**Under-cell inspection robot: product brief**

**Who needs it and why**
- Aluminium smelters. Staff now walk beneath hot cells with hand-held thermometers.
- We want a wheeled patrol robot that measures cell bottoms, side walls and cathode bars, and records hot spots.

**What it must do**
- Read surfaces up to 450 °C and take zoom pictures, in every direction above its camera's horizon.
- Aim with no more than 0.1° of play, so that patrols can be compared.
- Find its own way and count the bars overhead.
- Drive at 1 m/s, climb 10° ramps and straddle cable covers 60 mm high.
- Patrol for 5.5 h on a charge.

**Size and mass**
- Turn on the spot in a 1.4 m aisle.
- At most 800 mm wide, 850 mm high and 160 kg.

**Site**
- Air from −10 to 60 °C, radiant heat from above, alumina dust (tyre grip down to 0.4). Electronics to IP65.
- Strong steady magnetic field from the busbars.
- Existing contactless dock for 48 V batteries, 6 A. Its 150 × 90 mm pad is centred 200 mm above the floor and stands 80 mm out from its wall.

**Safety and handling**
- Driving ahead or astern, it stops after a touch before any hard part makes contact.
- Withstands a hand: 200 N down on the wheel guards, 100 N sideways on the bar sensors' supports.
- With no power aboard, it can be towed out. The hall crane can lift it.

**Business**
- 20 a year.
- Parts and labour under €30,000 each.
- Built by a sheet-metal and machine shop with two fitters. No money for moulds or press tools; jigs only.

## Design

**Turning in 1.4 m**

The aisle settles the running gear. With steered wheels, a 436 mm wheelbase and 35° of lock, the rear axle's middle runs on a radius of 0.436 / tan 35° = 0.62 m. Half the body's width makes that a circle of over 1.9 m. So I take four fixed wheels and steer by speed difference. The farthest corner, on the rear bumper, lies 352 mm sideways and 492 mm back from the centre: 605 mm, or a 1.21 m circle.

Skidding costs torque. At the 160 kg limit and a grip of 0.7, each side must push 0.7 × 1,570 N × 436 / (2 × 594) = 403 N, which is 77 N m at a 190 mm wheel radius. That lasts seconds. A 10° ramp lasts longer: 273 N of slope and about 47 N of rolling drag make 30 N m a side.

Four motors would need four drivers and brakes. The cost aim favours one 400 W servo motor a side, with a chain to the second axle. Its 1.27 N m × 50 × 0.85 gives 54 N m at 60 rpm, or 1.19 m/s on 380 mm tyres. In the hot box I count on 46 N m; the drivers cap the peak at 150, under the reducer's 176. If only the chained wheel grips, the chain pulls 150 / 0.0346 m = 4.3 kN, about a quarter of an 08B-1's breaking load.

The left drive sits at the rear axle and the right one at the front. Both then use the same pieces, and the motors lie alongside the battery, which stays low in the middle. Each axle is 42CrMo4 and runs in two 6205 bearings in a turned housing, which goes in from outside as a cartridge. Air-filled tyres would be lighter, but they puncture; I take heat-resistant solid ones and accept the mass.

**A box without moulds**

At twenty a year, moulded covers never repay their tools. The chassis is a welded 5052 box: a tub folded from 4.76 mm plate, 9.53 mm side plates that hold the bearing housings, and a screwed lid on a sponge gasket. Over it goes a cover of 1.9 mm sheet. The camera ball and its cheeks have shapes that a brake can't fold, so they are printed in nylon. Axles, housings, hubs and rims are turned and milled from bar.

Aluminium also suits the magnetic field. Steel stays mainly where the drive's strength needs it. Encoders are optical, the inertial unit has no compass, and a folded steel hood covers relay, contactor, fuses and converter.

The bumpers must take all that the tyres can push: 0.7 × 1,570 = 1,100 N, near one end. The front carrier, a 38.1 × 15.9 mm bar, leans on the wall out to 205 mm, so the lever is 135 mm and the stress 148,500 / 1,600 = 93 MPa. The rear one stands on spacers at 160 mm. There 198 N m meets a countersunk section of about 1,050 mm³: 189 MPa, still below the yield of 6061-T6, about 240 MPa.

**Keeping the battery under 55 °C**

The box holds about 90 W besides the computer's heat. At roughly 9 W/K it settles 10 to 12 K above the air, near 72 °C. The electronics are rated to 85 °C, but the plate that carries them reaches about 80, and the ball 70 where the zoom camera is rated to 75. If the hot soak eats up these 5 K, more cooling air is needed. The computer hangs under the lid and sends its 40 W through it into a finned sink with fans. Felt under the cover's deck and front slopes faces the radiant heat.

The battery can't live at 72 °C. Lagging alone is tempting: 5 mm of aerogel felt, with the film of air on it, lets in about 0.79 W/K. But 17.3 kg at about 1 kJ/kg K gives a time constant of 6.1 h, so a pack that starts at 45 °C passes 60 °C within a patrol. I therefore stand it on a thermoelectric plate. At 55 °C, 0.79 × 17 = 13 W comes through the felt and some 6 W by leads and losses; the plate moves these 19 W to a sink under the floor. Reversed, it warms the pack for a cold charge. Two springs of 25 N/mm, pressed by 7 mm, hold pack and plate together with 350 N.

That sink is 20 mm deep under a floor at 90 mm, which leaves 70 mm of ground clearance. The pack stores 48 × 40 = 1,920 Wh; 80% of it at 200 W lasts 7.7 h, and still 6.1 h once the pack has aged to 80%. With 30 Ah these would be 5.8 and 4.6 h, too little for an aged pack. Motors and ribs leave it room only upward, so it is 220 mm tall, and lid, cover and wheel guards stand 55 mm higher than 30 Ah would need.

**Looking up, twice at the same spot**

The lidar takes the front of the deck. The camera head goes behind the rear axle, with its foot sunk into the cover's rear slope. Zoom and thermal cameras share a ball that tilts from straight down to straight up on an endless pan axis; a slip ring carries power and two Ethernet links. The yoke's arms are 218 mm long, so that even the thermal camera, the lower one, looks over the lidar's top at 591 mm. With arms 110 mm shorter, the lidar would hide a patch ahead, up to about 9°, and the sound pickup a lower one. Long arms bend more easily, which may cost some steadiness of aim. With their eyes they measure 258 mm on a base of 164 mm, too deep a U for a brake, so the yoke is folded as two angles and welded in the middle before its seats are milled.

A plain spur pair would add its own play to the gearbox's. Each large gear is therefore split, with a loose leaf wound on by three springs: 3 × 9.6 N × 22 mm = 0.63 N m, so both flanks bear. Only the gearbox's 15 arcmin remains, divided by 4: 0.06°. A direct drive would have no gear play, but would cost more and need current to hold still.

Two slotted stainless posts carry upward-looking photoelectric sensors that count the bars. With 100 N at a sensor's top, 792 mm up, the post sees 100 × 254 / 163 = 156 MPa beside its slot and 100 × 288 / 162 = 178 MPa at the outer screw hole of its foot, under the roughly 205 MPa yield of cold 304, but hardly under the 185 or so that is left at 65 °C.

**Touching softly**

Rubber safety edges span both ends. Astern, or with anything within 0.6 m ahead, speed is held to 0.15 m/s. The edge switches within 8 mm, 40 ms of reaction adds 6 mm and braking at 0.4 grip adds 3 mm: 17 of its 20 mm. From 1.19 m/s, braking takes 0.18 m, so the 0.6 m field, less the 0.04 m by which the bumper stands ahead of the sensor, leaves 0.38 m for reaction on the level. Down a 10° ramp braking takes 0.33 m, which leaves 0.23 m.

**Wiring, assembly, recovery**

Leads from the cover and from the lid sink's fans plug into eleven sealed sockets in the lid, with loops above and below, so cover and lid lift until a hand reaches the plugs. Units face a central cable aisle, and the power board's plugs are keyed.

The fitters weld and coat the box, then add bumpers, axle cartridges, chains and drives. Cooler, battery and electronics plate follow from above. The head is screwed to the lid, the cover drops over it onto four posts, and the wheels go on last. Chain tensioners are reached from above, through notches in the lid frame.

A dead robot is towed by two rear eyes, while an outside 24 V pendant holds its brakes open. The crane's sling takes four welded lugs, with the cover off.

**Against the brief**

- Surfaces to 450 °C: met; the thermal camera reads to 500 °C.
- View above the horizon: partly missed. Both cameras look over lidar and pickup, but posts and aerials hide narrow strips. The robot must move to see past them.
- Aim: 0.06° from the gears; the whole head is to be tested, with its long arms.
- Navigation and bar counting: sensors fitted, to be tested on site. Posts, aerials and head also shade the lidar rearward, one reason for creeping astern; the front touch frame's uprights will shade narrow strips ahead.
- Speed 1.19 m/s for 1, clearance 70 mm for covers of 60: met. The ramp needs 30 of 46 N m: met on paper.
- Patrol time: 7.7 h calculated, to be tested in heat. A pack aged to 80% still gives 48 × 40 × 0.8 × 0.8 / 200 = 6.1 h, and lasts the 5.5 h at anything up to 223 W.
- Turning circle 1.21 m of 1.4, width 704 mm of 800, height 792 mm of 850: met. Flank edges out to 800 mm make the circle at most 2 × √(400² + 492²) = 1.27 m. The touch frames must end within the 58 mm left above the posts.
- Mass: my sum by groups is about 151.5 kg, 56 of it wheels and axles. That is under 160 kg, but touch frames, flank edges and certified sensors must share the 8 kg left; to be summed again with them and weighed.
- Heat, cold, IP65 and magnetic field: to be tested, starting with a hot soak.
- Dock: it fits; charging is to be tested. The receiver is centred at 200 mm, and the bumper reaches 66 mm past it, within the pad's 80. A full charge takes 6.7 h at 6 A, after the pack has cooled to 45 °C.
- Soft contact: partly missed. On paper a stop from 0.15 m/s takes 17 of 20 mm on the level and 19 down a 10° ramp, where the creep must be slower to leave a margin, to be tested; ahead, the sensor must have seen the object first. But the edges feel only what reaches their own height, about 100 to 127 mm; an overhanging object can meet cover or head first. The flanks have no edge. Each end needs a touch frame, switched like the edges and no farther out, that reaches above head and posts; each flank needs an edge, within the 800 mm, and turns slow enough for it. The obstacle sensor must give way to one or more of a type certified to guard people, which at 0.6 m see the whole front from the floor to the touch frame's top; whether such a type is rated for air of 60 °C must still be checked. What carries the frames and flank edges, and how a light touch anywhere on them switches, has still to be worked out.
- Hand loads: the sensor posts reach 178 MPa, which isn't shown to hold when they are hot; they need thicker plate or steel certified for a higher yield. At a wheel guard's tip, 200 N × 175 mm puts 35 N m on a mitre weld, where 5052 is softened; its stress must be worked out before release. The posts' joint with the deck and the wheel guards' sloping ends are to be tested.
- Towing and lifting: provided for, to be tested. Lifting costs eight cover screws and the cover leads' plugs.
- €30,000: not costed; parts and shop hours must be priced before release. Two motors instead of four, shared drive pieces, folded covers and printed head shells serve it; the 40 Ah pack adds to the cost, and certified sensors, touch frames and flank edges will add more.

The model that follows has no touch frames, flank edges, certified obstacle sensors or stronger sensor posts yet, and can't be released until it has them all. Can you accept the narrow strips behind posts, aerials and touch frames, which the robot sees only once it has moved on?

design.py (build123d, millimetres) builds the pieces and their assembly, and ends with product, the parts list, where each made piece names the folder of its shop programs. Its other words: bodies: what moves as one, the first standing still; joins: how the copies of a body hold; joints: a tree, each at 0 in the pose drawn; couples: gears, screws, belts and cables; rolls: how it runs on the floor; cables: drawn only; order: each copy with the way it comes from, and how far; show: about six seconds of the product at work; along: threaded on before the wire is fixed; yearly: how many are made in a year; spec: the ratings, loads, sizes and flows of such a product; drives: what moves each axis; tolerances: datums, sizes and fits that matter, by piece. Part 1 of 5:

FILE: design.py
"""Under-cell inspection robot: four skid-steered wheels, a lidar and a pan-tilt camera head.

The nose points to -y, the robot's left is +x, and the origin lies on the floor amid the wheels.
"""

from functools import cache
from math import acos, atan, atan2, cos, degrees, hypot, pi, radians, sin, sqrt, tan

from build123d import *


# ---------------------------------------------------------------- stock and standards
SHEET_24, SHEET_20, SHEET_16, SHEET_14, SHEET_13, SHEET_11 = 0.61, 0.91, 1.52, 1.9, 2.28, 3.04  # by gauge
PLATE_3_16, PLATE_1_4, PLATE_5_16, PLATE_3_8 = 4.76, 6.35, 7.94, 9.53
BEND_R = {SHEET_16: 1.6, SHEET_14: 2, SHEET_13: 2.5, SHEET_11: 4, PLATE_3_16: 6, PLATE_1_4: 8, PLATE_5_16: 8}  # inside radii
PITCH = {3: 0.5, 4: 0.7, 5: 0.8, 6: 1, 8: 1.25, 10: 1.5, 12: 1.5}  # M12 is the glands' fine thread
TAP_DRILL = {3: 2.5, 4: 3.3, 5: 4.2, 6: 5, 8: 6.8, 10: 8.5, 12: 10.5}
CLEAR = {3: 3.4, 4: 4.5, 5: 5.5, 6: 6.6, 8: 9, 10: 11}
CLINCH = {3: (4.2, 6.3, 1.5), 6: (8.7, 11, 4)}  # shank, body, height
WASHERS = {5: (5.3, 10, 1), 6: (6.4, 12, 1.6)}  # ISO 7089: bore, outside, thickness
BONDED_SEAL, THICK_WASHER = (6.7, 11, 1), (5.3, 15, 2)  # for M6; DIN 7349 for M5
BEARINGS = {6205: (25, 52, 15), 6805: (25, 37, 7), 6802: (15, 24, 5)}
COUNTERSINK = 2.24  # ISO 10642 heads, in thread diameters
SHAFT_FIT = 0.01  # axle and pan bearings are 2RS with C3 clearance: the inner rings are pressed on (k5), the outer rings slide in (H7)
SEAL_FIT = 0.25  # the lip seals' rubber cases are larger than their seats
SOFT_FIT, BUNG_FIT, TRUNNION_BUNG_FIT = 0.3, 0.6, 0.9  # what silicone sleeves and bungs are larger than their bores; two leads leave a thicker wall than four
SPONGE_FREE = 1.5  # sponge is this many times as thick as its gap, and so squeezed by a third
WELD_GAP, MITRE_GAP = 0.1, 0.15
EDGE_BREAK = 0.3  # on the cut edges that a hand meets; small pieces are tumbled instead

# ---------------------------------------------------------------- wheels
AXLE_Y, AXLE_Z = 218, 190
WHEEL_FACE = 350  # the rims' outer faces from the middle plane
WHEEL_TURNS = (-15, 5, -15, 5)
TYRE_D, TYRE_W, TREAD_GROOVES, TREAD_DEPTH = 380, 106, 24, 10  # the tread's grooves have flat floors
SEAT_D, SEAT_W = 203, 76  # rim 3.00D-8
TYRE_GRIP = 2  # the tyre's bore is so much smaller than its seat, and its bead so much wider
RIM_D, RIM_FLANGE = 244, 15
DISH_D, DISH_DEPTH, RIM_WEB = 166, 38, 10
DISH_BOWL = [(72, -DISH_DEPTH, 10), (81, -22, 55)]  # radius, depth and blend of its two corners
RIM_BACK_D, RIM_HOLLOW_D, RIM_LIP = 178, 194, 19  # the seat is hollowed behind the lip that takes the ring screws
RIM_WELL, RIM_WELL_EDGE = (-44, -22, 86.5), 1.5  # a well under the tyre lightens the seat: from, to, radius
RIM_SLOT_R, RIM_SLOT_W, RIM_SLOT_ARC, RIM_SLOT_DEPTH, RIM_SLOT_BLEND = 98, 22, 56, 12, 9.525
RIM_PIN_CIRCLE, RIM_PIN_D, RIM_PIN_DEPTH = 214, 4, 8
BOLT_CIRCLE, BOLT_START = 114.3, 60
RING_CIRCLE, RING_SCREWS, RING_BORE, RING_T = 190.5, 6, 172, PLATE_3_16
PILOT_D, CAP_D, CAP_H, CAP_CROWN = 44, 48, 32, 3
HUB_FACE = WHEEL_FACE - DISH_DEPTH - RIM_WEB
HUB_D, HUB_FLANGE, HUB_BACK, HUB_NOSE = 136, 12, 20, 24
SCALLOP_R, SCALLOP_AT = 50, 91  # they leave the flange four arms
SKIRT_D, SKIRT_BORE, SKIRT_H = 76, 70, 8  # the hub's dust skirt
AXLE_WASHER = (10.5, 30, 4)  # hardened, under the end screw's 40 N m; the hub cap's air gets past it into the keyway

# ---------------------------------------------------------------- chassis
BOX_X, BOX_Y, BOX_BOTTOM = 205, 407, 90
BOX_TOP = 377
WALL_IN, END_IN, FLOOR = BOX_X - PLATE_3_8, BOX_Y - PLATE_3_16, BOX_BOTTOM + PLATE_3_16
FRAME_W, LID_GAP, FELT_T = 32, WASHERS[6][2], 5  # the lid is screwed down on washers that lie in its gasket
FRAME_TOP = BOX_TOP + PLATE_5_16
LID_UNDER = FRAME_TOP + LID_GAP
LID_TOP = LID_UNDER + PLATE_3_16
LID_X, LID_Y = BOX_X - 21, BOX_Y - 21  # the lines of the lid screws
LID_SPOTS = [(s * LID_X, y) for s in (1, -1) for y in (-LID_Y, -232, -77, 77, 232, LID_Y)] + [(s * 92, e * LID_Y) for s in (1, -1) for e in (1, -1)]
RIB_W, RIB_H, RIB_SPREAD = 19.05, 38.1, 48  # a rib on each side of each axle
RIB_YS = [e * AXLE_Y + s * RIB_SPREAD for e in (-1, 1) for s in (-1, 1)]
RIB_TOP = FLOOR + RIB_H
RIB_HOLE_D, RIB_HOLE_XS = 22, (25, 108, 162)  # they lighten the ribs
POCKET_DEPTH, POCKET_R = 6.5, 12  # the side plates are thinned round the axles' seats
POCKETS = [(0, 172, 146, 60), (0, 258, 84, 20), (0, 298, 146, 14),  # centre, half sizes
           *[(e * y, *rest) for e in (-1, 1) for y, *rest in ((238, 289, 42, 23), (336, 208, 48, 96))]]
SOCKET_YS = dict(obstacle=-335, aerial_1=-290, aerial_2=-255, fans=-176, lidar=-145, pickup=-105, mast_1=-40, mast_2=20, aerial_3=70, aerial_4=105, stop=160)
BREATHER_Y = -72
WALL_BOSS_D, WALL_BOSS_L, WALL_BOSS_HOLE, WALL_BOSS_THREAD = 22.225, 28, 16, 19  # blind M8 in the end walls
EYE_SPOTS = [(s * 160, 170) for s in (1, -1)]  # eyes on the rear wall, for towing only
LUG_Y, LUG_W, LUG_BOTTOM, LUG_EYE_Z, LUG_EYE_D = 170, 36, 339, 405, 16  # four lifting lugs under the cover, round and above the centre of mass
SINK_W, SINK_L, SINK_H, SINK_BASE, SINK_RAIL = 200, 380, 20, 4, 12  # the battery cooler's heat sink under the floor
FINS, FIN_T, FIN_PITCH = 17, 2, 10
SINK_SPOTS = [(s * (SINK_W - SINK_RAIL) / 2, y) for s in (1, -1) for y in (-130, 0, 130)]

# ---------------------------------------------------------------- bumpers
BUMPER_L, CARRIER_T, CARRIER_H, CARRIER_Z, CARRIER_R = 700, 15.875, 38.1, 119, 2
EDGE_L, EDGE_Z, EDGE_D, EDGE_OUT = 704, 113, 28, 27  # the bulb's centre stands EDGE_OUT before the carrier
RAIL_H, RAIL_D, RAIL_WALL, RAIL_BACK, RAIL_MOUTH = 26, 11, 2, 3.5, 13
RAIL_XS, CARRIER_XS, CARRIER_SCREW_Z = (-320, -110, 110, 320), (-160, 160), 116
CARRIER_SPOTS = [(x, CARRIER_SCREW_Z) for x in CARRIER_XS]
REAR_STANDOFF = 28

# ---------------------------------------------------------------- cover
COVER_X, COVER_Y, COVER_BOTTOM, SKIRT_TOP = 228, 430, 339, 406  # its creases have the brake's radius
DECK_X, DECK_Y, DECK_Z, CREASE_Z = 160, 128, 500, 473
SLOPE = atan((DECK_Z - SKIRT_TOP) / (COVER_Y - DECK_Y))
BEVEL = atan((DECK_Z - CREASE_Z) / (COVER_X - DECK_X))
BOSS_X, BOSS_Y, BOSS_Z, BOSS_D = 137, 384, 358, 19.05  # the cover screws
COVER_GAP, COVER_HOLE = SHEET_13, 8  # the skirt clears each boss by a picked shim
BOSS_L = COVER_X - SHEET_14 - BOX_X - COVER_GAP
VENT_Y, VENT_Z, VENTS, VENT_PITCH, VENT_SIZE = 21, 455, 12, 9, (14, 4)
NOSE_X, NOSE_TOP, NOSE_BREAK = 80, 476, 360
WINDOW_SIZE, WINDOW_Z = (90, 47), 437.5
NOSE_SEAM, SEAM_W = WINDOW_Z + WINDOW_SIZE[1] / 2, 0.4  # the nose plate ends at the window's top, under a fixed brow
NOSE_SPOTS = [(s * 72, z) for s in (1, -1) for z in (364, 456)]
NOSE_BACK = COVER_Y - SHEET_14  # the face on which the nose plate lies
PANE_SIZE, PANE_DROP, SENSOR_EARS, SENSOR_EAR_T = (100, 56, 3), 5, 60, 4  # the pane slides up behind the brow
WELL_X, WELL_FRONT, WELL_REAR, WELL_BOTTOM = 120, 188, 418, 397  # the head's well
STOP_AT, STOP_HOLE = (-174, 290), 22.3
FENDER_MID, FENDER_BEND, FENDER_TIP, FENDER_Z, FENDER_FALL = 12, 243, 175, 457, 19.5
FENDER_W, FENDER_FLAT, FENDER_RISE, FENDER_LIP, FENDER_T = 123, (24, 93), 9, 18, SHEET_13
FENDER_FLANGE, FENDER_SCREW_DROP, FENDER_SCREWS, FENDER_PITCH = 44, 32, 7, 65
FENDER_SCREW_YS = [(k - (FENDER_SCREWS - 1) / 2) * FENDER_PITCH for k in range(FENDER_SCREWS)]

# ---------------------------------------------------------------- on the deck
LIDAR_Y, LIDAR_D, LIDAR_BANDS = -275, 109, (17, 43, 21)  # foot, window, top
LIDAR_DOWELS, DOWEL_D, LIDAR_SCREW = [(44, 0), (-44, 0)], 4, 6.35
LIDAR_CAP_D, LIDAR_CAP_H = 113, 10
POD_Y, POD_SIZE = -184, (156, 54, 15)
FRONT_AERIAL, REAR_AERIAL = (66, -172), (153, 208)
FRONT_AERIAL_TIP, REAR_AERIAL_TIP, AERIAL_HOLE = 617, 598, 10.5
LEAD_SLOT_Y, LEAD_SLOT = -194, (36, 16)  # the lidar's lead passes the roof under the pod
PICKUP_X, PICKUP_Y, PICKUP_SIZE = 80, -78, (60, 95, 23)
PICKUP_SPOTS = [(0, -30), (0, 30)]
MAST_X, MAST_Y, MAST_W, MAST_T, MAST_TOP = 116, 2, 22, PLATE_5_16, 657  # the posts' outer faces
MAST_FOOT, MAST_FOOT_XS, MAST_SLOT = 54, (23, 44), (535, 649)
DOUBLER_XS, DOUBLER_YS = (92, 124), (30, 100)  # an H of plate under the deck carries both masts
COVER_POST_AT, COVER_POST_D, COVER_PIN = (108, 85), 15.875, (8, 4)  # four posts on the lid seat and locate that H, and so the cover
MAST_SCREW_ZS, CLAMP_BOTTOM = (604, 644), 595
ROD_W, ROD_WALL, ROD_Y, ROD_BOTTOM, ROD_TOP = 9.525, 1, -12, 642, 755
COUNTER_SIZE, COUNTER_SCREW_ZS = (11, 16, 35), (763, 774)
GROMMET_Y, GROMMET_HOLE = -10, 16
CLIP_REACH, CLIP_H = 5, 12  # a clip holds each lead before its post

# ---------------------------------------------------------------- camera head
HEAD_Y, HEAD_Z, HEAD_PAN, HEAD_TILT = 308, 645, -20, 60
BALL_R, BALL_WALL, BALL_X, BALL_SPLIT, FACE_Z = 94, 3, 76, 55, 80
LENS_Y, LENS_D, LENS_POD_R, VISOR_H = 34, 40, 27, 9
CAP_SPOTS = [(s * 44, e * 44) for s in (1, -1) for e in (1, -1)]
NOTCH_X, NOTCH_W, NOTCH_Z = 50, 50, 66.5  # a long recess in each side of the face
NOTCH_SLOT_AT, NOTCH_SLOT = (57, 15), (14, 3, 1.2)  # two shallow slots in its floor
CHEEK_R, CHEEK_IN, CHEEK_RIM, CHEEK_OUT, CHEEK_EYE = 52, 77.5, 84, 95, 37
HORSESHOE_R, HORSESHOE_W, HORSESHOE_ARC = 10.5, 6, 250  # the recess in each eye; it has a pit at each end and one on top
LEG_W, LEG_TOP, LEG_OUT = 88, -23, 92
CHEEK_SPOTS = [(s * 27, z) for s in (1, -1) for z in (-30, -200)]
# the head's inside
BALL_MOUTH_R, BALL_LUG_R, FACE_WELL_D, HEAD_GAP, HEAD_STOP_D = 66, 14, 12.5, 1.3, 7
BALL_VENT_AT, BALL_VENT_Z, BALL_VENT_D, BALL_VENT_L = (-25, 0), -83, 5, 4
BALL_FAN_AT, BALL_FAN = (-2, 32), (30, 10, 27, 24, 3)  # the fan's width, height, bore, hole pitch and screw
YOKE_X, YOKE_W, TABLE_TOP, TABLE_D, TABLE_T = 82, 80, 427, 160, 10
SPOT_FACE_D, SPOT_FACE_X = 39, 81.2  # the trunnions' seats are milled on the bent yoke
YOKE_SPOTS = [(s * 50, e * 24) for s in (1, -1) for e in (1, -1)]
STOP_R, STOP_INSERT_L = 29, 8
TRUNNION_D, TRUNNION_CIRCLE, TRUNNION_FLANGE_D, TRUNNION_END, LEAD_BORE = 18, 29, 38, 42, 10
HEAD_LEAD_D, HEAD_LEAD_AT, SPINDLE_BUNG, TRUNNION_BUNG = 3, (2, 1.7), (397, 411), (70, 77)
MODULE, GEAR_TEETH, PINION_TEETH, GEAR_W, BACKLASH = 1, 72, 18, 10, 0.1
CENTRES_OPEN = 0.15  # for the brackets' scatter; each gear's sprung leaf takes up the play
GEAR_CENTRES = MODULE * (GEAR_TEETH + PINION_TEETH) / 2 + CENTRES_OPEN
LEAF_W, LEAF_BORE, LEAF_PLAY, LEAF_EDGE = 4, 26, 0.04, 0.5
LEAF_TURN = degrees((2 * BACKLASH + 2 * CENTRES_OPEN * tan(radians(20))) / (MODULE * GEAR_TEETH / 2))  # till both flanks bear on the pinion
SPRING_R, SPRING_ANGLES, LEAF_SPRING, SPRING_FREE = 22, (45, 165, 285), (3.7, 5, 12), 16  # bore, outside, fitted: 3 x 9.6 N give 0.63 N m
SPRING_POCKET_W, SPRING_POCKET_R, SPRING_POCKET_DEPTH = 7.4, 1.2, 2.6
GEAR_BORE, GEAR_HUB, PINION_BORE, PINION_HUB, INDEX_R, INDEX_D = 15, (LEAF_BORE - LEAF_PLAY, 8), 6, (15, 6), 28, 5
GEAR_SCREW_Z, PINION_SCREW_Z, STEPPER_SHAFT_L = 14.7, GEAR_W + PINION_HUB[1] / 2, 24
HOME_ANGLE = 45  # the tilt switch meets its mark from 85 degrees of tilt up to the stop
FLAT_W, FLAT_DEPTH = 6.35, 0.5  # under the set screws
PAN_D, PAN_SPIGOT_D, PAN_TOP, PAN_BOTTOM, PAN_CIRCLE, PAN_NECK = 170, 136, 407, 366, 154, 33
PAN_BOSS_D, PAN_BOSS_TOP, PAN_SKIRT_D = 54, 411, 64  # the seal stands on a boss, under the table's skirt
SPINDLE_FLANGE_D, SPINDLE_FLANGE, SPINDLE_CIRCLE, SPINDLE_PLAY = 56, 5, 42, 0.15
PAN_BEARING_ZS, PAN_GEAR_Z = (371, 395), 347
PAN_POST_CIRCLE, PAN_POST_L, PAN_PLATE_D, PAN_PLATE_T = 112, 50, 132, SHEET_11
PAN_POST_D, PAN_PILOT_D, PAN_PILOT_L = 12.7, 8, 2.5
PAN_UNDER = LID_TOP - 6
PAN_PLATE_Z = PAN_UNDER - PAN_POST_L - PAN_PLATE_T
STEPPER_W, STEPPER_L, STEPPER_PILOT, STEPPER_CIRCLE, SLIP_CIRCLE = 28, 82, 16, 22, 35
TILT_FACE, TILT_GEAR_X, TILT_PAD_Z = 31, 43, -66
BALL_PAD_Z = TILT_PAD_Z - SHEET_24  # a shim under the tilt bracket is picked to set the gears' centres
TILT_PAD_SPOTS = [(x, s * 21) for x in (-4, 16) for s in (1, -1)]
CAMERA_X, CAMERA_BOSS_Z, CAMERA_BOSS_SPOTS = 25, 68, [(-38, -16), (-38, 16)]
CAMERA_SPOTS = [(s * LENS_Y, z) for s in (1, -1) for z in (16, 38)]

# ---------------------------------------------------------------- wheel drives
SPIGOT_D, HOUSING_D, HOUSING_FLANGE, HOUSING_CIRCLE, BARREL_D, HOUSING_NECK = 70, 112, 10.5, 92, 68, 44
SPIGOT_LEAD_IN = 1
HOUSING_IN, HOUSING_OUT = 196, 278  # stations along an axle, from the middle plane
BEARING_XS, COLLAR_D, AXLE_D, AXLE_END = (201.3, 251), 30, 25, 324
COLLAR_IN, COLLAR_OUT = BEARING_XS[1] + BEARINGS[6205][2], HUB_FACE - HUB_BACK
SPROCKET_X, SPROCKET_L, SPROCKET_TEETH, TOOTH_W, CHAIN_PITCH = 165, 28, 17, 7.2, 12.7  # 08B-1
SPROCKET_R, CHAIN_X = CHAIN_PITCH / 2 / sin(pi / SPROCKET_TEETH), SPROCKET_X + TOOTH_W / 2
CHAIN_LINKS, CHAIN_H, CHAIN_DIP = 86, 11.8, 21
NUT_D, NUT_PITCH, IDLER_END = 24, 1.5, 150
STUB_D, STUB_END = 20, 86
KEYS = dict(hub=(8, 7, 32, 303), sprocket=(8, 7, 22, 181.5), coupling=(6, 6, 32, 103.5))  # DIN 6885: width, height, length, station
KEY_DEPTH = {8: 4, 6: 3.5}
COUPLING_X, COUPLING_D, COUPLING_HUB, COUPLING_GAP, COUPLING_NECK, COUPLING_SCREW_Z = 31, 65, 35, 20, (48, 24), 15  # size 28
REDUCER_X, REDUCER_W, REDUCER_REACH, REDUCER_PILOT, REDUCER_CIRCLE, RATIO = 17, 80, 121, 60, 70, 50
MOTOR_FACE, MOTOR_W, MOTOR_L, MOTOR_PILOT, MOTOR_CIRCLE, MOTOR_SHAFT = 70, 60, 140, 50, 70, 14
MOTOR_X = REDUCER_X - REDUCER_REACH
BRACKET_W, BRACKET_FOOT, BRACKET_XS = 120, 100, (50, 85)
BRACKET_Z = RIB_TOP + SHEET_20  # on shims, picked to line the coupling up
SHOE_SIZE, SHOE_FLAT, SHOE_R, SHOE_THREAD = (19.05, 280, 24), 110, 60, 14  # its 33 of travel take up 2.3 % of chain
SHOE_TOP = AXLE_Z + SPROCKET_R - CHAIN_DIP + CHAIN_H / 2 + SHOE_SIZE[2]
TENSIONER_Y, TENSIONER_W, TENSIONER_YS, TENSIONER_UNDER, TENSIONER_Z = 115, 48, (-16, 16), 241, 263  # a bracket over each end of the shoe
JACK_L, STUD_L, STUD_IN = 60, 70, 12
SOCKET_NOTCH, SOCKET_NOTCH_Y = (12, 20, 8), 108  # the lid frame is cut back over the tensioners' nuts: half sizes, corner
GUARD_L, GUARD_Z, GUARD_X, GUARD_YS, GUARD_SCREW_Z = 540, 238, 149, (-200, 200), 252

# ---------------------------------------------------------------- supply and electronics
BATTERY_SIZE, COOLER_SIZE, COOLER_LEAD_Y = (136, 304, 220), (90, 230, 6), 100
BATTERY_Z = FLOOR + COOLER_SIZE[2]
LAGGED_X, LAGGED_Y, LAGGING_PLAY, FELT_SQUEEZE = BATTERY_SIZE[0] / 2 + FELT_T, BATTERY_SIZE[1] / 2 + FELT_T, 0.5, 0.5
GUIDE_L, GUIDE_H, GUIDE_R = 170, 25.4, 1.5
STRAP_W, STRAP_T, STRAP_SHOULDER = 28, SHEET_13, 35
STRAP_SPRING = (6.3, 12.5, 25)  # bore, outside, fitted; 32 when free, so two press with 350 N, and 50 more or less for each mm of scatter
STRAP_FOOT = RIB_TOP + STRAP_SHOULDER - WASHERS[6][2] - STRAP_SPRING[2] - STRAP_T  # the feet float 6 over the ribs
POST_X, POST_L, MOUNT_H = 130, 185, 15
SHELF_X, SHELF_FRONT, SHELF_REAR = 148, -360, 280
SHELF_Z = RIB_TOP + POST_L + MOUNT_H
SHELF_TOP = SHELF_Z + PLATE_3_16
AISLE = 36  # the sockets face a cable aisle twice this wide
MOTOR_LEAD_Y, MOTOR_LEAD_XS, MOTOR_LEAD_SLOT = 32, dict(power=-14, encoder=0, brake=14), (60, 18)
FAN_AT, FAN_W, FAN_H, FAN_BORE, FAN_HOLES = (110, 227), 60, 25, 56, 50
UNITS = {  # side of the aisle, y, depth, width, height, screws, sockets (y, z)
    "Safety relay": (1, -306, 96, 44, 32, 2, [(y, z) for z in (6, 16, 26) for y in (-16.5, -5.5, 5.5, 16.5)]),
    "Contactor": (1, -241, 60, 42, 34, 2, [(-14, 10), (0, 10), (14, 10), (-7, 23), (7, 23)]),
    "Fuse block": (1, -183, 80, 32, 30, 2, [(-11, 9), (0, 9), (11, 9), (-6, 22), (6, 22)]),
    "Converter": (1, -111, 74, 70, 32, 2, [(-22, 11), (0, 11), (22, 11), (0, 22)]),
    "Servo driver": (1, 44, 104, 76, 36, 4, [(-24, 11), (4, 11), (24, 24), (-24, 24), (24, 11)]),
    "Inertial unit": (1, 214, 30, 24, 20, 2, [(0, 11)]),
    "Radio": (-1, -314, 90, 54, 30, 2, [(-18, 22), (-6, 22), (6, 22), (18, 22), (0, 9)]),
    "Computer": (-1, -176, 104, 136, 44, 4, [(y, z) for z in (11, 27) for y in (51, 17, -17, -51)] + [(-34, 19), (0, 19)]),
    "Ethernet switch": (-1, 100, 96, 62, 32, 2, [(y, z) for z in (6, 16, 26) for y in (-20, 0, 20)]),
    "Stepper driver": (-1, 178, 80, 50, 30, 2, [(y, z) for z in (9, 22) for y in (-14, 14)] + [(0, 15)]),
}
LID_SINK_SIZE, LID_SINK_BASE, LID_SINK_FAN = (120, 160, 42), 8, (40, 20)  # the computer hangs under the lid, and its heat sink stands over it
SHELF_WINDOW = (44, 70, 10)  # under the computer: half sizes, corner
SHIELD_YS, SHIELD_XS, SHIELD_H, SHIELD_FOOT, SHIELD_SCREW_XS = (-342, -62), (42, 142), 42, 14, (60, 124)
BOARD_AT, BOARD_SIZE, BOARD_HOLE_IN = (94, 145), (100, 96, 1.6), 5
STANDOFF_D, STANDOFF_L = 4.2, 12
BOARD_PLUGS = dict(supply=(-40, -28), computer=(-40, -9), stepper=(-40, 10), safety=(-40, 29), driver_1=(12, -28), driver_2=(12, -13), release=(24, -42),
                   brake_1=(40, -32), brake_2=(40, -17), mast_1=(40, -1), mast_2=(40, 14), signals=(40, 30))
SWITCH_AT, PORT_AT, RELEASE_AT = (-118, 228), (125, 215), (110, 165)
SWITCH_W, SWITCH_FLANGE, SWITCH_HOLE, SWITCH_DEPTH, SWITCH_PITCH = 75, 12, 59, 42, 55  # a flange-mounted battery switch
TERMINAL_PITCH, TERMINAL_L, CABLE_LUG = 28, 14, (1.5, 13, 18)  # its M6 studs; a lug's palm, reach and height
RECEIVER_Z, RECEIVER_SIZE, RECEIVER_SPOTS = 200, (150, 90, 18), (66, 36)
PANEL_SEAL_T, PANEL_SEAL_GAP = 1, 0.8  # the flat rings under what passes the walls, free and squeezed
RECEIVER_GAP = SWITCH_GAP = WASHERS[5][2]


# ================================================================ helpers
UP = (Align.CENTER, Align.CENTER, Align.MIN)
DOWN = (Align.CENTER, Align.CENTER, Align.MAX)
CUT = Mode.SUBTRACT


def circle_of(count, across, start=0):
    """Points evenly spaced on a circle."""
    return [(across / 2 * cos(radians(start + 360 * k / count)), across / 2 * sin(radians(start + 360 * k / count))) for k in range(count)]


def four(x, y):
    return [(x, y), (-x, y), (-x, -y), (x, -y)]


def on_x(x, way=1):
    """The face at that x which looks along way; its points are (y, z) for +1 and (-y, z) for -1."""
    return Plane((x, 0, 0), x_dir=(0, way, 0), z_dir=(way, 0, 0))


def on_y(y, way=-1):
    """The face at that y which looks along way; its points are (x, z) for -1 and (-x, z) for +1."""
    return Plane((0, y, 0), x_dir=(-way, 0, 0), z_dir=(0, way, 0))


def on_z(z, way=1):
    """The face at that z which looks along way; its points are (x, y) for +1 and (x, -y) for -1."""
    return Plane((0, 0, z), x_dir=(1, 0, 0), z_dir=(0, 0, way))


def path_of(points):
    """A closed run of lines (start, end) and arcs (start, middle, end). A third number rounds that corner or, if negative, chamfers it."""
    turns = []
    for before, here, after in zip([points[-1], *points], points, [*points[1:], points[0]]):
        p, size = Vector(*here[:2]), here[2] if len(here) > 2 else 0
        a, b = (Vector(*before[:2]) - p).normalized(), (Vector(*after[:2]) - p).normalized()
        if size > 0:
            half = acos(a.dot(b)) / 2
            turns.append([p + a * (size / tan(half)), p + (a + b).normalized() * (size / sin(half) - size), p + b * (size / tan(half))])
        else:
            turns.append([p - a * size, p - b * size] if size else [p])
    runs = []
    for turn, following in zip(turns, [*turns[1:], turns[0]]):
        runs += [tuple(turn)] * (len(turn) > 1) + [(turn[-1], following[0])] * ((turn[-1] - following[0]).length > 1e-6)
    return runs


def outline(points, plane=Plane.XY):
    """The sketch inside path_of(points), on a plane."""
    return plane * Face(Wire([Edge.make_line(*run) if len(run) == 2 else Edge.make_three_point_arc(*run) for run in path_of(points)]))


def folded(points, t, plane):
    """The section of a folded sheet that lies to the left of the points, with the bend radius of its thickness."""
    spots = [Vector(*p) for p in points]
    ways = [(b - a).normalized() for a, b in zip(spots, spots[1:])]
    near, far = [], []
    for p, a, b in zip(spots, [ways[0], *ways], [*ways, ways[-1]]):
        q, turn = p + Vector(-a.Y - b.Y, a.X + b.X) * (t / (1 + a.dot(b))), a.cross(b).Z
        bent = abs(turn) > 1e-6
        near.append((p.X, p.Y, bent * (BEND_R[t] + t * (turn > 0))))
        far.append((q.X, q.Y, bent * (BEND_R[t] + t * (turn < 0))))
    return outline(near + far[::-1], plane)


def break_edges(sheet, size):
    """Chamfers the cut edges of a folded sheet's two skins, but for its round holes. Size 0 leaves them as the laser does."""
    beside = {}
    for face in sheet.faces():
        for edge in face.edges():
            beside.setdefault(edge, []).append(face)
    skins = list(sheet.faces().sort_by(SortBy.AREA)[-2:])
    for face in skins:
        for edge in face.edges():
            skins += [other for other in beside[edge] if other not in skins and other.normal_at(edge @ 0.5).dot(face.normal_at(edge @ 0.5)) > 0.9999]
    if size:
        chamfer([edge for edge, faces in beside.items() if not edge.is_closed and sum(face in skins for face in faces) == 1], size)


def turned(profile):
    """Revolves a profile of (radius, z) about z."""
    revolve(outline(profile, Plane.XZ), Axis.Z)


def groove(r, cut, edge=0):
    """Four corners of a groove in a face of radius r."""
    return [(r, cut[0], -edge), (cut[2], cut[0]), (cut[2], cut[1]), (r, cut[1], -edge)]


def holes(face, spots, d, depth):
    with Locations(face), Locations(*spots):
        Cylinder(d / 2, depth, align=DOWN, mode=CUT)


def pegs(face, spots, d, height):
    with Locations(face), Locations(*spots):
        Cylinder(d / 2, height, align=UP)


def drilled(face, spots, d, depth):
    """Blind holes that end in the drill's point."""
    holes(face, spots, d, depth)
    with Locations(face.offset(-depth)), Locations(*spots):
        Cone(0, d / 2, 0.3 * d, align=DOWN, mode=CUT)


def tapped(face, spots, d, depth):
    """Blind threads, drilled three pitches deeper."""
    holes(face, spots, d, depth)
    drilled(face, spots, TAP_DRILL[d], depth + 3 * PITCH[d])


def countersunk(face, spots, d, depth):
    """Seats for ISO 10642 heads."""
    holes(face, spots, CLEAR[d], depth)
    with Locations(face), Locations(*spots):
        Cone(d / 2, COUNTERSINK * d / 2, 0.62 * d, align=DOWN, mode=CUT)


def slots(face, spots, length, width, depth, rotation=0):
    with BuildSketch(face) as cut:
        with Locations(*spots):
            SlotOverall(length, width, rotation=rotation)
    extrude(cut.sketch, -depth, mode=CUT)


def block(xs, ys, zs, mode=Mode.ADD):
    with Locations((min(xs), min(ys), min(zs))):
        Box(abs(xs[1] - xs[0]), abs(ys[1] - ys[0]), abs(zs[1] - zs[0]), align=Align.MIN, mode=mode)


def plate(x, y, r=0, plane=Plane.XY, at=(0, 0)):
    """A rectangle of half sizes x and y with round corners."""
    return outline([(at[0] + u, at[1] + v, r) for u, v in four(x, y)], plane)


def slope_z(y):
    """The height of the cover's slopes."""
    return DECK_Z - (abs(y) - DECK_Y) * tan(SLOPE)


def on_slope(x, y):
    """The rear slope's face about that point."""
    return Plane((x, y, slope_z(y)), x_dir=(1, 0, 0), z_dir=(0, sin(SLOPE), cos(SLOPE)))


# ================================================================ chassis: a welded box
SWITCH_SPOTS = four(SWITCH_PITCH / 2, SWITCH_PITCH / 2)


def make_tub(edge=EDGE_BREAK):
    """Front wall, floor and rear wall in one fold."""
    with BuildPart() as tub:
        extrude(folded([(-BOX_Y, BOX_TOP), (-BOX_Y, BOX_BOTTOM), (BOX_Y, BOX_BOTTOM), (BOX_Y, BOX_TOP)], PLATE_3_16, Plane.YZ), BOX_X, both=True)
        for wall in (on_y(-BOX_Y), on_y(END_IN)):
            holes(wall, CARRIER_SPOTS, WALL_BOSS_HOLE, PLATE_3_16)
            holes(wall, [(0, EDGE_Z)], 12, PLATE_3_16)
        rear = on_y(END_IN)
        holes(rear, [SWITCH_AT], SWITCH_HOLE, PLATE_3_16)
        holes(rear, [(SWITCH_AT[0] + x, SWITCH_AT[1] + z) for x, z in SWITCH_SPOTS], CLEAR[5], PLATE_3_16)
        holes(rear, [PORT_AT, RELEASE_AT], 16.3, PLATE_3_16)
        holes(rear, EYE_SPOTS, WALL_BOSS_HOLE, PLATE_3_16)
        holes(rear, [(0, RECEIVER_Z)], 14, PLATE_3_16)
        holes(rear, [(x, RECEIVER_Z + z) for x, z in four(*RECEIVER_SPOTS)], CLEAR[5], PLATE_3_16)
        holes(on_z(FLOOR), SINK_SPOTS, CLEAR[6], PLATE_3_16)
        break_edges(tub, edge)
    return tub.part


FIN_FLANKS = [SINK_RAIL - SINK_W / 2, *[(k - (FINS - 1) / 2) * FIN_PITCH + s * FIN_T / 2 for k in range(FINS) for s in (-1, 1)], SINK_W / 2 - SINK_RAIL]
SINK_SECTION = [(y, z, 0.8) for y, z in [(SINK_W / 2, -SINK_H), (SINK_W / 2, 0), (-SINK_W / 2, 0), (-SINK_W / 2, -SINK_H),
                                         *[corner for a, b in zip(FIN_FLANKS[::2], FIN_FLANKS[1::2])
                                           for corner in ((a, -SINK_H), (a, -SINK_BASE), (b, -SINK_BASE), (b, -SINK_H))]]]
SINK_M6, SINK_THREAD = [(y, x) for x, y in SINK_SPOTS], 12


def make_floor_sink():
    """A stock finned profile, x along the robot. It is screwed to the bare floor with heat paste; its two rails take the knocks."""
    with BuildPart() as sink:
        extrude(outline(SINK_SECTION, Plane.YZ), SINK_L / 2, both=True)
        tapped(on_z(0), SINK_M6, 6, SINK_THREAD)
    return sink.part


def make_lifting_lug():
    """Lies flat, y up. With the cover off, a four-leg sling is shackled to the lugs, clear of the head and the bumpers."""
    r = LUG_W / 2
    with BuildPart() as lug:
        extrude(outline([(-r, LUG_BOTTOM, 3), (r, LUG_BOTTOM, 3), (r, LUG_EYE_Z + r, r), (-r, LUG_EYE_Z + r, r)]), PLATE_1_4)
        holes(on_z(PLATE_1_4), [(0, LUG_EYE_Z)], LUG_EYE_D, PLATE_1_4)
    return lug.part


WALL_BOSS = [(0, -WALL_BOSS_L), (WALL_BOSS_D / 2, -WALL_BOSS_L), (WALL_BOSS_D / 2, -PLATE_3_16), (WALL_BOSS_HOLE / 2 - WELD_GAP, -PLATE_3_16),
             (WALL_BOSS_HOLE / 2 - WELD_GAP, 0, -0.5), (0, 0)]


def make_wall_boss():
    """Welded tight all round inside an end wall, so that no screw from outside enters the box; the wall's outer face is z = 0."""
    with BuildPart() as boss:
        turned(WALL_BOSS)
        tapped(on_z(0), [(0, 0)], 8, WALL_BOSS_THREAD)
    return boss.part


SIDE_M8 = [(e * AXLE_Y + u, AXLE_Z + v) for e in (1, -1) for u, v in circle_of(6, HOUSING_CIRCLE)]
TENSIONER_SPOTS = [(e * TENSIONER_Y + y, TENSIONER_Z) for e in (-1, 1) for y in TENSIONER_YS]
SIDE_M6 = TENSIONER_SPOTS + [(y, GUARD_SCREW_Z) for y in GUARD_YS]


def make_side_plate():
    """Lies flat on its inner face: x along the robot, y up."""
    y, low, r = END_IN - WELD_GAP, FLOOR, BEND_R[PLATE_3_16] + 0.5
    with BuildPart() as side:
        extrude(outline([(-y, BOX_TOP), (-y, low, r), (y, low, r), (y, BOX_TOP)]), PLATE_3_8)
        top = on_z(PLATE_3_8)
        holes(top, [(e * AXLE_Y, AXLE_Z) for e in (1, -1)], SPIGOT_D, PLATE_3_8)
        with Locations(top), Locations(*[(e * AXLE_Y, AXLE_Z) for e in (1, -1)]):
            Cone(SPIGOT_D / 2, SPIGOT_D / 2 + SPIGOT_LEAD_IN, SPIGOT_LEAD_IN, align=DOWN, mode=CUT)
        holes(top, SIDE_M8, 8, PLATE_3_8)
        holes(top, SIDE_M6, 6, PLATE_3_8)
        for y, z, half_y, half_z in POCKETS:
            extrude(plate(half_y, half_z, POCKET_R, at=(y, z)), POCKET_DEPTH, mode=CUT)
    return side.part


def socket_notches(t):
    for spot in four(CHAIN_X, SOCKET_NOTCH_Y):
        extrude(plate(*SOCKET_NOTCH, at=spot), t, mode=CUT)


def make_lid_frame():
    with BuildPart() as frame:
        extrude(plate(BOX_X, BOX_Y, 2), PLATE_5_16)
        extrude(plate(BOX_X - FRAME_W, BOX_Y - FRAME_W, 12), PLATE_5_16, mode=CUT)
        socket_notches(PLATE_5_16)
        holes(on_z(PLATE_5_16), LID_SPOTS, 6, PLATE_5_16)
    return frame.part


RIB_L = 2 * (WALL_IN - WELD_GAP)
RIB_M8, RIB_M6, RIB_THREAD = [(s * x, 0) for s in (1, -1) for x in BRACKET_XS], [(-POST_X, 0), (POST_X, 0)], 16
RIB_HOLES = [(s * x, -RIB_H / 2) for s in (1, -1) for x in RIB_HOLE_XS]


def make_rib():
    with BuildPart() as rib:
        Box(RIB_L, RIB_W, RIB_H, align=DOWN)
        tapped(on_z(0), RIB_M8, 8, RIB_THREAD)
        tapped(on_z(0), RIB_M6, 6, RIB_THREAD)
        tapped(on_z(0), [(0, 0)], 5, RIB_THREAD)
        holes(on_y(-RIB_W / 2), RIB_HOLES, RIB_HOLE_D, RIB_W)
    return rib.part


def make_battery_guide():
    """A round-edged bar that stands on the floor beside the battery."""
    with BuildPart() as guide:
        extrude(plate(PLATE_1_4 / 2, GUIDE_H / 2, GUIDE_R, Plane.YZ), GUIDE_L / 2, both=True)
    return guide.part


COVER_BOSS, BOSS_THREAD = [(0, -BOSS_L), (BOSS_D / 2, -BOSS_L), (BOSS_D / 2, 0, -1), (0, 0)], 12


def make_cover_boss():
    with BuildPart() as boss:
        turned(COVER_BOSS)
        tapped(on_z(0), [(0, 0)], 6, BOSS_THREAD)
    return boss.part


def make_cover_shim():
    """A fork that is pushed up between boss and skirt; y up."""
    half = [(9, -17, 2), (9, 9, 2), (3.5, 9, 1), (3.5, -3.5, 3)]
    with BuildPart() as shim:
        extrude(outline(half + [(-x, y, r) for x, y, r in half[::-1]]), COVER_GAP)
    return shim.part


COVER_POST_L, COVER_POST_THREAD = DECK_Z - SHEET_14 - PLATE_3_16 - LID_TOP, 13
COVER_POST_SPOTS = [(x, MAST_Y + y) for x, y in four(*COVER_POST_AT)]
COVER_POST = [(0, 0), (COVER_POST_D / 2, 0, -0.5), (COVER_POST_D / 2, COVER_POST_L, -0.5), (COVER_PIN[0] / 2 - 0.15, COVER_POST_L),
              (COVER_PIN[0] / 2 - 0.15, COVER_POST_L + COVER_PIN[1], -1.5), (0, COVER_POST_L + COVER_PIN[1])]


def make_cover_post():
    with BuildPart() as post:
        turned(COVER_POST)
        tapped(on_z(0, -1), [(0, 0)], 6, COVER_POST_THREAD)
    return post.part


def make_lid_gasket():
    t = SPONGE_FREE * LID_GAP
    with BuildPart() as gasket:
        extrude(plate(BOX_X - 2, BOX_Y - 2, 8), t)
        extrude(plate(BOX_X - FRAME_W, BOX_Y - FRAME_W + 2, 12), t, mode=CUT)
        socket_notches(t)
        holes(on_z(t), LID_SPOTS, WASHERS[6][1], t)
    return gasket.part


PAN_SPOTS = [(x, HEAD_Y + y) for x, y in circle_of(4, PAN_CIRCLE, 45)]
SOCKET_SPOTS = [(0, y) for y in SOCKET_YS.values()]
LID_M12 = [*SOCKET_SPOTS, (0, BREATHER_Y)]


def make_lid():
    with BuildPart() as lid:
        extrude(plate(BOX_X - 2, BOX_Y - 2, 8), PLATE_3_16)
        top = on_z(PLATE_3_16)
        holes(top, LID_SPOTS + PAN_SPOTS, 7, PLATE_3_16)
        holes(top, COVER_POST_SPOTS, CLEAR[6], PLATE_3_16)
        holes(top, COMPUTER_SPOTS, CLEAR[4], PLATE_3_16)
        holes(top, LID_M12, 12, PLATE_3_16)
        holes(top, [(0, HEAD_Y)], PAN_SPIGOT_D, PLATE_3_16)
        with Locations(top), Locations((0, HEAD_Y)):
            Cone(PAN_SPIGOT_D / 2, PAN_SPIGOT_D / 2 + SPIGOT_LEAD_IN, SPIGOT_LEAD_IN, align=DOWN, mode=CUT)
    return lid.part


# ================================================================ bumpers: x across the robot, y outward from the carrier's face, z up from the edge's centre
CARRIER_M8 = [(x, CARRIER_SCREW_Z - EDGE_Z) for x in CARRIER_XS]
RAIL_SPOTS, CARRIER_LEAD_D, RAIL_LEAD_D = [(x, 0) for x in RAIL_XS], 13, 8


def make_bumper_carrier():
    with BuildPart() as bar:
        with Locations((0, -CARRIER_T / 2, CARRIER_Z - EDGE_Z)):
            Box(BUMPER_L, CARRIER_T, CARRIER_H)
        fillet(bar.edges().filter_by(Axis.X), CARRIER_R)
        chamfer(bar.faces().filter_by(Axis.X).edges(), EDGE_BREAK)
        countersunk(on_y(0, 1), CARRIER_M8, 8, CARRIER_T)  # behind the rail
        holes(on_y(-CARRIER_T), RAIL_SPOTS, 4, CARRIER_T)
        holes(on_y(-CARRIER_T), [(0, 0)], CARRIER_LEAD_D, CARRIER_T)
    return bar.part


RAIL_HALF = [(0, RAIL_H / 2), (RAIL_D, RAIL_H / 2), (RAIL_D, RAIL_MOUTH / 2), (RAIL_D - RAIL_WALL, RAIL_MOUTH / 2),
             (RAIL_D - RAIL_WALL, RAIL_H / 2 - RAIL_WALL), (RAIL_BACK, RAIL_H / 2 - RAIL_WALL)]
RAIL_SECTION = [(y, z, 0.5) for y, z in RAIL_HALF + [(y, -z) for y, z in RAIL_HALF[::-1]]]


def make_bumper_rail():
    with BuildPart() as rail:
        extrude(outline(RAIL_SECTION, Plane.YZ), EDGE_L / 2, both=True)
        chamfer(rail.faces().filter_by(Axis.X).edges(), EDGE_BREAK)
        countersunk(on_y(RAIL_BACK, 1), RAIL_SPOTS, 4, RAIL_BACK)
        holes(on_y(RAIL_BACK, 1), [(0, 0)], RAIL_LEAD_D, RAIL_BACK)
    return rail.part


def make_safety_edge():  # the hollow and its contact strip are left out
    """A rubber bulb with closed ends, on a T foot that is a little wider than the rail's channel."""
    foot, lip = RAIL_H / 2 - RAIL_WALL + 0.4, RAIL_D - RAIL_WALL
    with BuildPart() as edge:
        with BuildSketch(Plane.YZ):
            with Locations((EDGE_OUT, 0)):
                Circle(EDGE_D / 2)
            with Locations((RAIL_D + 0.2, 0)):
                Rectangle(EDGE_OUT - RAIL_D, 20, align=(Align.MIN, Align.CENTER))
            with Locations((RAIL_BACK + 0.3, 0)):
                Rectangle(lip - RAIL_BACK - 0.4, 2 * foot, align=(Align.MIN, Align.CENTER))
                Rectangle(RAIL_D, RAIL_MOUTH - 0.4, align=(Align.MIN, Align.CENTER))
        extrude(amount=EDGE_L / 2, both=True)
        for way in (1, -1):  # end caps
            pegs(on_x(way * (EDGE_L / 2 - 14), way), [(way * EDGE_OUT, 0)], EDGE_D + 1, 14)
    return edge.part


SPACER_D = 25.4
BUMPER_SPACER = [(CLEAR[8] / 2, -REAR_STANDOFF), (SPACER_D / 2, -REAR_STANDOFF), (SPACER_D / 2, 0, -0.5), (CLEAR[8] / 2, 0)]


def make_bumper_spacer():
    with BuildPart() as spacer:
        turned(BUMPER_SPACER)
    return spacer.part


# ================================================================ cover: folded facets, welded along their inner edges
INNER_DECK = Vector(DECK_X - SHEET_14 * tan(BEVEL / 2), DECK_Y - SHEET_14 * tan(SLOPE / 2), DECK_Z - SHEET_14)  # deck, slope and bevel meet
BEVEL_DROP = (COVER_X - SHEET_14 - INNER_DECK.X) * tan(BEVEL)
INNER_CREASE = INNER_DECK + Vector(BEVEL_DROP / tan(BEVEL), BEVEL_DROP / tan(SLOPE), -BEVEL_DROP)  # side, slope and bevel meet
ROOF_END = DECK_Y - 2
MAST_FOOT_SPOTS = [(s * (MAST_X - x), MAST_Y) for s in (1, -1) for x in MAST_FOOT_XS]

def make_cover_top(edge=EDGE_BREAK):
    t, run = SHEET_14, BEVEL_DROP / sin(SLOPE)
    with BuildPart() as top:
        line = [(COVER_Y, COVER_BOTTOM), (COVER_Y, SKIRT_TOP), (DECK_Y, DECK_Z)]
        extrude(folded(line + [(-y, z) for y, z in line[::-1]], t, Plane.YZ), COVER_X, both=True)
        for s, e in four(1, 1):  # room for the bevels
            under = Plane((0, e * INNER_DECK.Y, INNER_DECK.Z), x_dir=(e, 0, 0), z_dir=(0, e * sin(SLOPE), cos(SLOPE)))
            wedge = [(INNER_DECK.X, -3), (INNER_DECK.X, 0.6), (INNER_CREASE.X, run), (COVER_X + 2, run), (COVER_X + 2, -3)]
            extrude(outline([(s * e * x, y) for x, y in wedge], under), 2 * t, both=True, mode=CUT)
            block((s * INNER_DECK.X, s * (COVER_X + 2)), (0, e * (DECK_Y - 1)), (CREASE_Z, DECK_Z + 1), CUT)
        block((-NOSE_X - WELD_GAP, NOSE_X + WELD_GAP), (-COVER_Y - 1, -ROOF_END), (COVER_BOTTOM - 1, DECK_Z + 1), CUT)
        well = (WELL_REAR - WELL_FRONT) / cos(SLOPE) / 2
        extrude(plate(WELL_X, well, 4, on_slope(0, (WELL_FRONT + WELL_REAR) / 2)), -t, mode=CUT)
        for wall in (on_y(-COVER_Y), on_y(COVER_Y, 1)):
            holes(wall, [(s * BOSS_X, BOSS_Z) for s in (1, -1)], COVER_HOLE, t)
        deck = on_z(DECK_Z)
        holes(deck, MAST_FOOT_SPOTS, 7, t)
        holes(deck, [(PICKUP_X + x, PICKUP_Y + y) for x, y in PICKUP_SPOTS], CLEAR[4], t)
        holes(deck, [(PICKUP_X, PICKUP_Y)], 10, t)
        holes(deck, [(0, GROMMET_Y)], GROMMET_HOLE, t)
        for s in (1, -1):
            holes(on_slope(s * REAR_AERIAL[0], REAR_AERIAL[1]), [(0, 0)], AERIAL_HOLE, t)
        holes(on_slope(*STOP_AT), [(0, 0)], STOP_HOLE, t)
        break_edges(top, edge)
    return top.part


FENDER_SPOTS = [(FENDER_MID + y, FENDER_Z - FENDER_SCREW_DROP) for y in FENDER_SCREW_YS]


@cache
def make_cover_side_left(edge=EDGE_BREAK):
    t, relief = SHEET_14, 2
    start = INNER_DECK + Vector(sin(BEVEL), 0, cos(BEVEL)) * t
    run, wide = BEVEL_DROP / sin(BEVEL), INNER_CREASE.Y - INNER_DECK.Y
    fold_y, step_z = INNER_CREASE.Y - relief * wide / run, INNER_CREASE.Z - relief
    end_y = COVER_Y - t
    skirt = [(end_y, COVER_BOTTOM), (end_y, INNER_DECK.Z - (end_y - INNER_DECK.Y) * tan(SLOPE), BEND_R[t] + 0.2),
             (INNER_CREASE.Y + relief / tan(SLOPE), step_z)]
    with BuildPart() as side:
        extrude(folded([(COVER_X, COVER_BOTTOM), (COVER_X, CREASE_Z), (start.X, start.Z)], t, Plane.XZ), fold_y, both=True)
        under = Plane((INNER_DECK.X, 0, INNER_DECK.Z), x_dir=(cos(BEVEL), 0, -sin(BEVEL)), z_dir=(sin(BEVEL), 0, cos(BEVEL)))
        for e in (1, -1):
            corner = [(-wide / run, INNER_DECK.Y - (wide / run) ** 2), (run - relief, fold_y), (run - relief, fold_y + 1), (-wide / run, fold_y + 1)]
            extrude(outline([(u, e * v) for u, v in corner], under), 2 * t, both=True, mode=CUT)
        extrude(outline(skirt + [(-p[0], *p[1:]) for p in skirt[::-1]], on_x(COVER_X)), t, dir=(-1, 0, 0))
        holes(on_x(COVER_X), [(e * BOSS_Y, BOSS_Z) for e in (1, -1)], COVER_HOLE, t)
        holes(on_x(COVER_X), FENDER_SPOTS, CLINCH[6][0], t)
        slots(on_x(COVER_X), [(VENT_Y + (k - (VENTS - 1) / 2) * VENT_PITCH, VENT_Z) for k in range(VENTS)], *VENT_SIZE, t, 90)
        break_edges(side, edge)
    return side.part


def make_cover_side_right(edge=EDGE_BREAK):
    return mirror(make_cover_side_left(edge), Plane.YZ)


def make_well_wall():
    x, front, rear = WELL_X - WELD_GAP, WELL_FRONT + WELD_GAP, WELL_REAR - 44
    with BuildPart() as wall:
        extrude(folded([(-x, rear), (-x, front), (x, front), (x, rear)], SHEET_14, on_z(WELL_BOTTOM)), slope_z(front) - WELL_BOTTOM, dir=(0, 0, 1))
        fall = [(front + 5, slope_z(front)), (rear + 1, slope_z(rear)), (rear + 1, DECK_Z), (front + 5, DECK_Z)]
        extrude(outline(fall, Plane.YZ), WELL_X, both=True, mode=CUT)
    return wall.part


NOSE_SLOPE = atan((DECK_Z - NOSE_TOP) / (COVER_Y - NOSE_BREAK))
ROOF_FRONT = NOSE_BACK - WELD_GAP
ROOF_EDGE_Z = DECK_Z - (ROOF_FRONT - NOSE_BREAK) * tan(NOSE_SLOPE)
FRONT_AERIAL_SPOTS = [(s * FRONT_AERIAL[0], FRONT_AERIAL[1]) for s in (1, -1)]


def make_nose_roof(edge=EDGE_BREAK):
    t = SHEET_14
    with BuildPart() as roof:
        extrude(folded([(-ROOF_END - WELD_GAP, DECK_Z), (-NOSE_BREAK, DECK_Z), (-ROOF_FRONT, ROOF_EDGE_Z)], t, Plane.YZ), NOSE_X, both=True)
        deck = on_z(DECK_Z)
        holes(deck, [(0, LIDAR_Y)], 8, t)
        holes(deck, [(x, LIDAR_Y + y) for x, y in LIDAR_DOWELS], 5.5, t)
        holes(deck, FRONT_AERIAL_SPOTS, AERIAL_HOLE, t)
        slots(deck, [(0, LEAD_SLOT_Y)], *LEAD_SLOT, t, 90)
        break_edges(roof, edge)
    return roof.part


def make_nose_cheek():
    """Lies flat: x along the robot, y up."""
    t, front = SHEET_14, NOSE_BACK - PLATE_3_16
    knee, under = NOSE_BREAK - t * tan(NOSE_SLOPE / 2), DECK_Z - t
    with BuildPart() as cheek:
        extrude(outline([(-NOSE_BACK, SKIRT_TOP - 4), (-front + 14, SKIRT_TOP - 4), (-ROOF_END - 3, DECK_Z - 12), (-ROOF_END - 3, under),
                         (-knee, under, 3), (-NOSE_BACK, under - (NOSE_BACK - knee) * tan(NOSE_SLOPE))]), t)
    return cheek.part


SENSOR_SPOTS = [(s * SENSOR_EARS, WINDOW_Z) for s in (1, -1)]


def make_nose_frame():  # lies flat, y up; it ties the two halves of the skirt
    x, ear, low, step, high = NOSE_X - SHEET_14 - WELD_GAP, NOSE_X + 22, COVER_BOTTOM + 4, SKIRT_TOP - 10, NOSE_TOP - 3
    half = [(ear, low, 3), (ear, step, 3), (x, step, 1), (x, high)]
    with BuildPart() as frame:
        extrude(outline(half + [(-p[0], *p[1:]) for p in half[::-1]]), PLATE_3_16)
        extrude(plate(PANE_SIZE[0] / 2 + 1.5, (PANE_SIZE[1] + PANE_DROP) / 2 + 1.5, 1, at=(0, WINDOW_Z - PANE_DROP / 2)), PLATE_3_16, mode=CUT)
        holes(on_z(PLATE_3_16), NOSE_SPOTS, 3, PLATE_3_16)
        holes(on_z(PLATE_3_16), SENSOR_SPOTS, 4, PLATE_3_16)
    return frame.part


def make_nose_plate():
    """Lies flat, y up; the window is a notch in its top edge."""
    x, top = NOSE_X - SEAM_W, NOSE_SEAM - SEAM_W
    half = [(x, COVER_BOTTOM, 1), (x, top, 0.5), (WINDOW_SIZE[0] / 2, top, 0.5), (WINDOW_SIZE[0] / 2, NOSE_SEAM - WINDOW_SIZE[1], 1)]
    with BuildPart() as nose:
        extrude(outline(half + [(-u, v, r) for u, v, r in half[::-1]]), SHEET_11)
        countersunk(on_z(SHEET_11), NOSE_SPOTS, 3, SHEET_11)
    return nose.part


def make_nose_brow():
    """Lies flat, y up."""
    with BuildPart() as brow:
        extrude(plate(NOSE_X - SEAM_W, (ROOF_EDGE_Z - NOSE_SEAM) / 2, 0.5, at=(0, (ROOF_EDGE_Z + NOSE_SEAM) / 2)), SHEET_11)
    return brow.part


def make_nose_pane():
    with BuildPart() as pane:
        Box(*PANE_SIZE, align=DOWN)
    return pane.part


def make_lidar_pad():
    with BuildPart() as pad:
        extrude(plate(62, 40, 8), -PLATE_3_16)
        holes(on_z(0), [(0, 0)], 6.8, PLATE_3_16)
        holes(on_z(0), LIDAR_DOWELS, DOWEL_D, PLATE_3_16)
    return pad.part


def doubler_outline(room=0):
    near, far, waist, reach = DOUBLER_XS[0] - room, DOUBLER_XS[1] + room, DOUBLER_YS[0] + room, DOUBLER_YS[1] + room
    half = [(near, -waist, 10), (near, -reach, 6), (far, -reach, 6), (far, reach, 6), (near, reach, 6), (near, waist, 10)]
    return outline([(s * x, MAST_Y + s * y, r) for s in (1, -1) for x, y, r in half])


def make_heat_shield():
    """Felt under the deck, against the heat from above; the lid stays bare in the air that is blown through under the cover."""
    with BuildPart() as mat:
        extrude(plate(DECK_X - 6, DECK_Y - 6, 6), FELT_T)
        extrude(doubler_outline(2), FELT_T, dir=(0, 0, 1), mode=CUT)
        holes(on_z(FELT_T), [(PICKUP_X + x, PICKUP_Y + y) for x, y in (*PICKUP_SPOTS, (0, 0))], 12, FELT_T)
    return mat.part


def make_slope_shield():
    """Felt under the front slope, on each side of the nose; y runs down the slope from the deck."""
    inner, outer, length = NOSE_X + 4, COVER_X - 10, COVER_Y - DECK_Y
    corners = [(inner, 10), (DECK_X - 2, 10), (outer, BEVEL_DROP / sin(SLOPE) + 3), (outer, length), (inner, length)]
    with BuildPart() as mat:
        extrude(outline([(x, y, 6) for x, y in corners]), FELT_T / 2, both=True)
    return mat.part


# ================================================================ fenders: x outward from the cover, the top face at z = 0
def fender_line(inner_lip):
    return [(FENDER_W, -FENDER_LIP), (FENDER_W, -FENDER_RISE), (FENDER_FLAT[1], 0), (FENDER_FLAT[0], 0), (0, -FENDER_RISE), (0, -inner_lip)]


def mitre(y, way, gap):
    """The cut between two lengths of fender at y; what lies toward -way is kept."""
    half = radians(FENDER_FALL / 2)
    split(bisect_by=Plane((0, y - way * gap, 0), z_dir=(0, way * cos(half), -sin(half))), keep=Keep.BOTTOM)


def make_fender_top(gap=MITRE_GAP, edge=EDGE_BREAK):
    """Its mitres are welded over, so only its two long edges stay free."""
    with BuildPart() as fender:
        extrude(folded(fender_line(FENDER_FLANGE), FENDER_T, Plane.XZ), FENDER_BEND + 1, both=True)
        break_edges(fender, edge)
        mitre(FENDER_BEND, 1, gap)
        mitre(-FENDER_BEND, -1, gap)
        holes(on_x(FENDER_T), [(y, -FENDER_SCREW_DROP) for y in FENDER_SCREW_YS], 7, FENDER_T)
    return fender.part


FENDER_END_L = FENDER_TIP / cos(radians(FENDER_FALL)) - FENDER_T


@cache
def make_fender_end_a(gap=MITRE_GAP):
    """Front left and rear right."""
    with BuildPart() as end:
        extrude(folded(fender_line(FENDER_LIP), FENDER_T, on_y(1)), FENDER_END_L + 1, dir=(0, -1, 0))
        mitre(0, 1, gap)
    return end.part


def make_fender_end_b(gap=MITRE_GAP):
    """Rear left and front right."""
    return mirror(make_fender_end_a(gap), Plane.XZ)
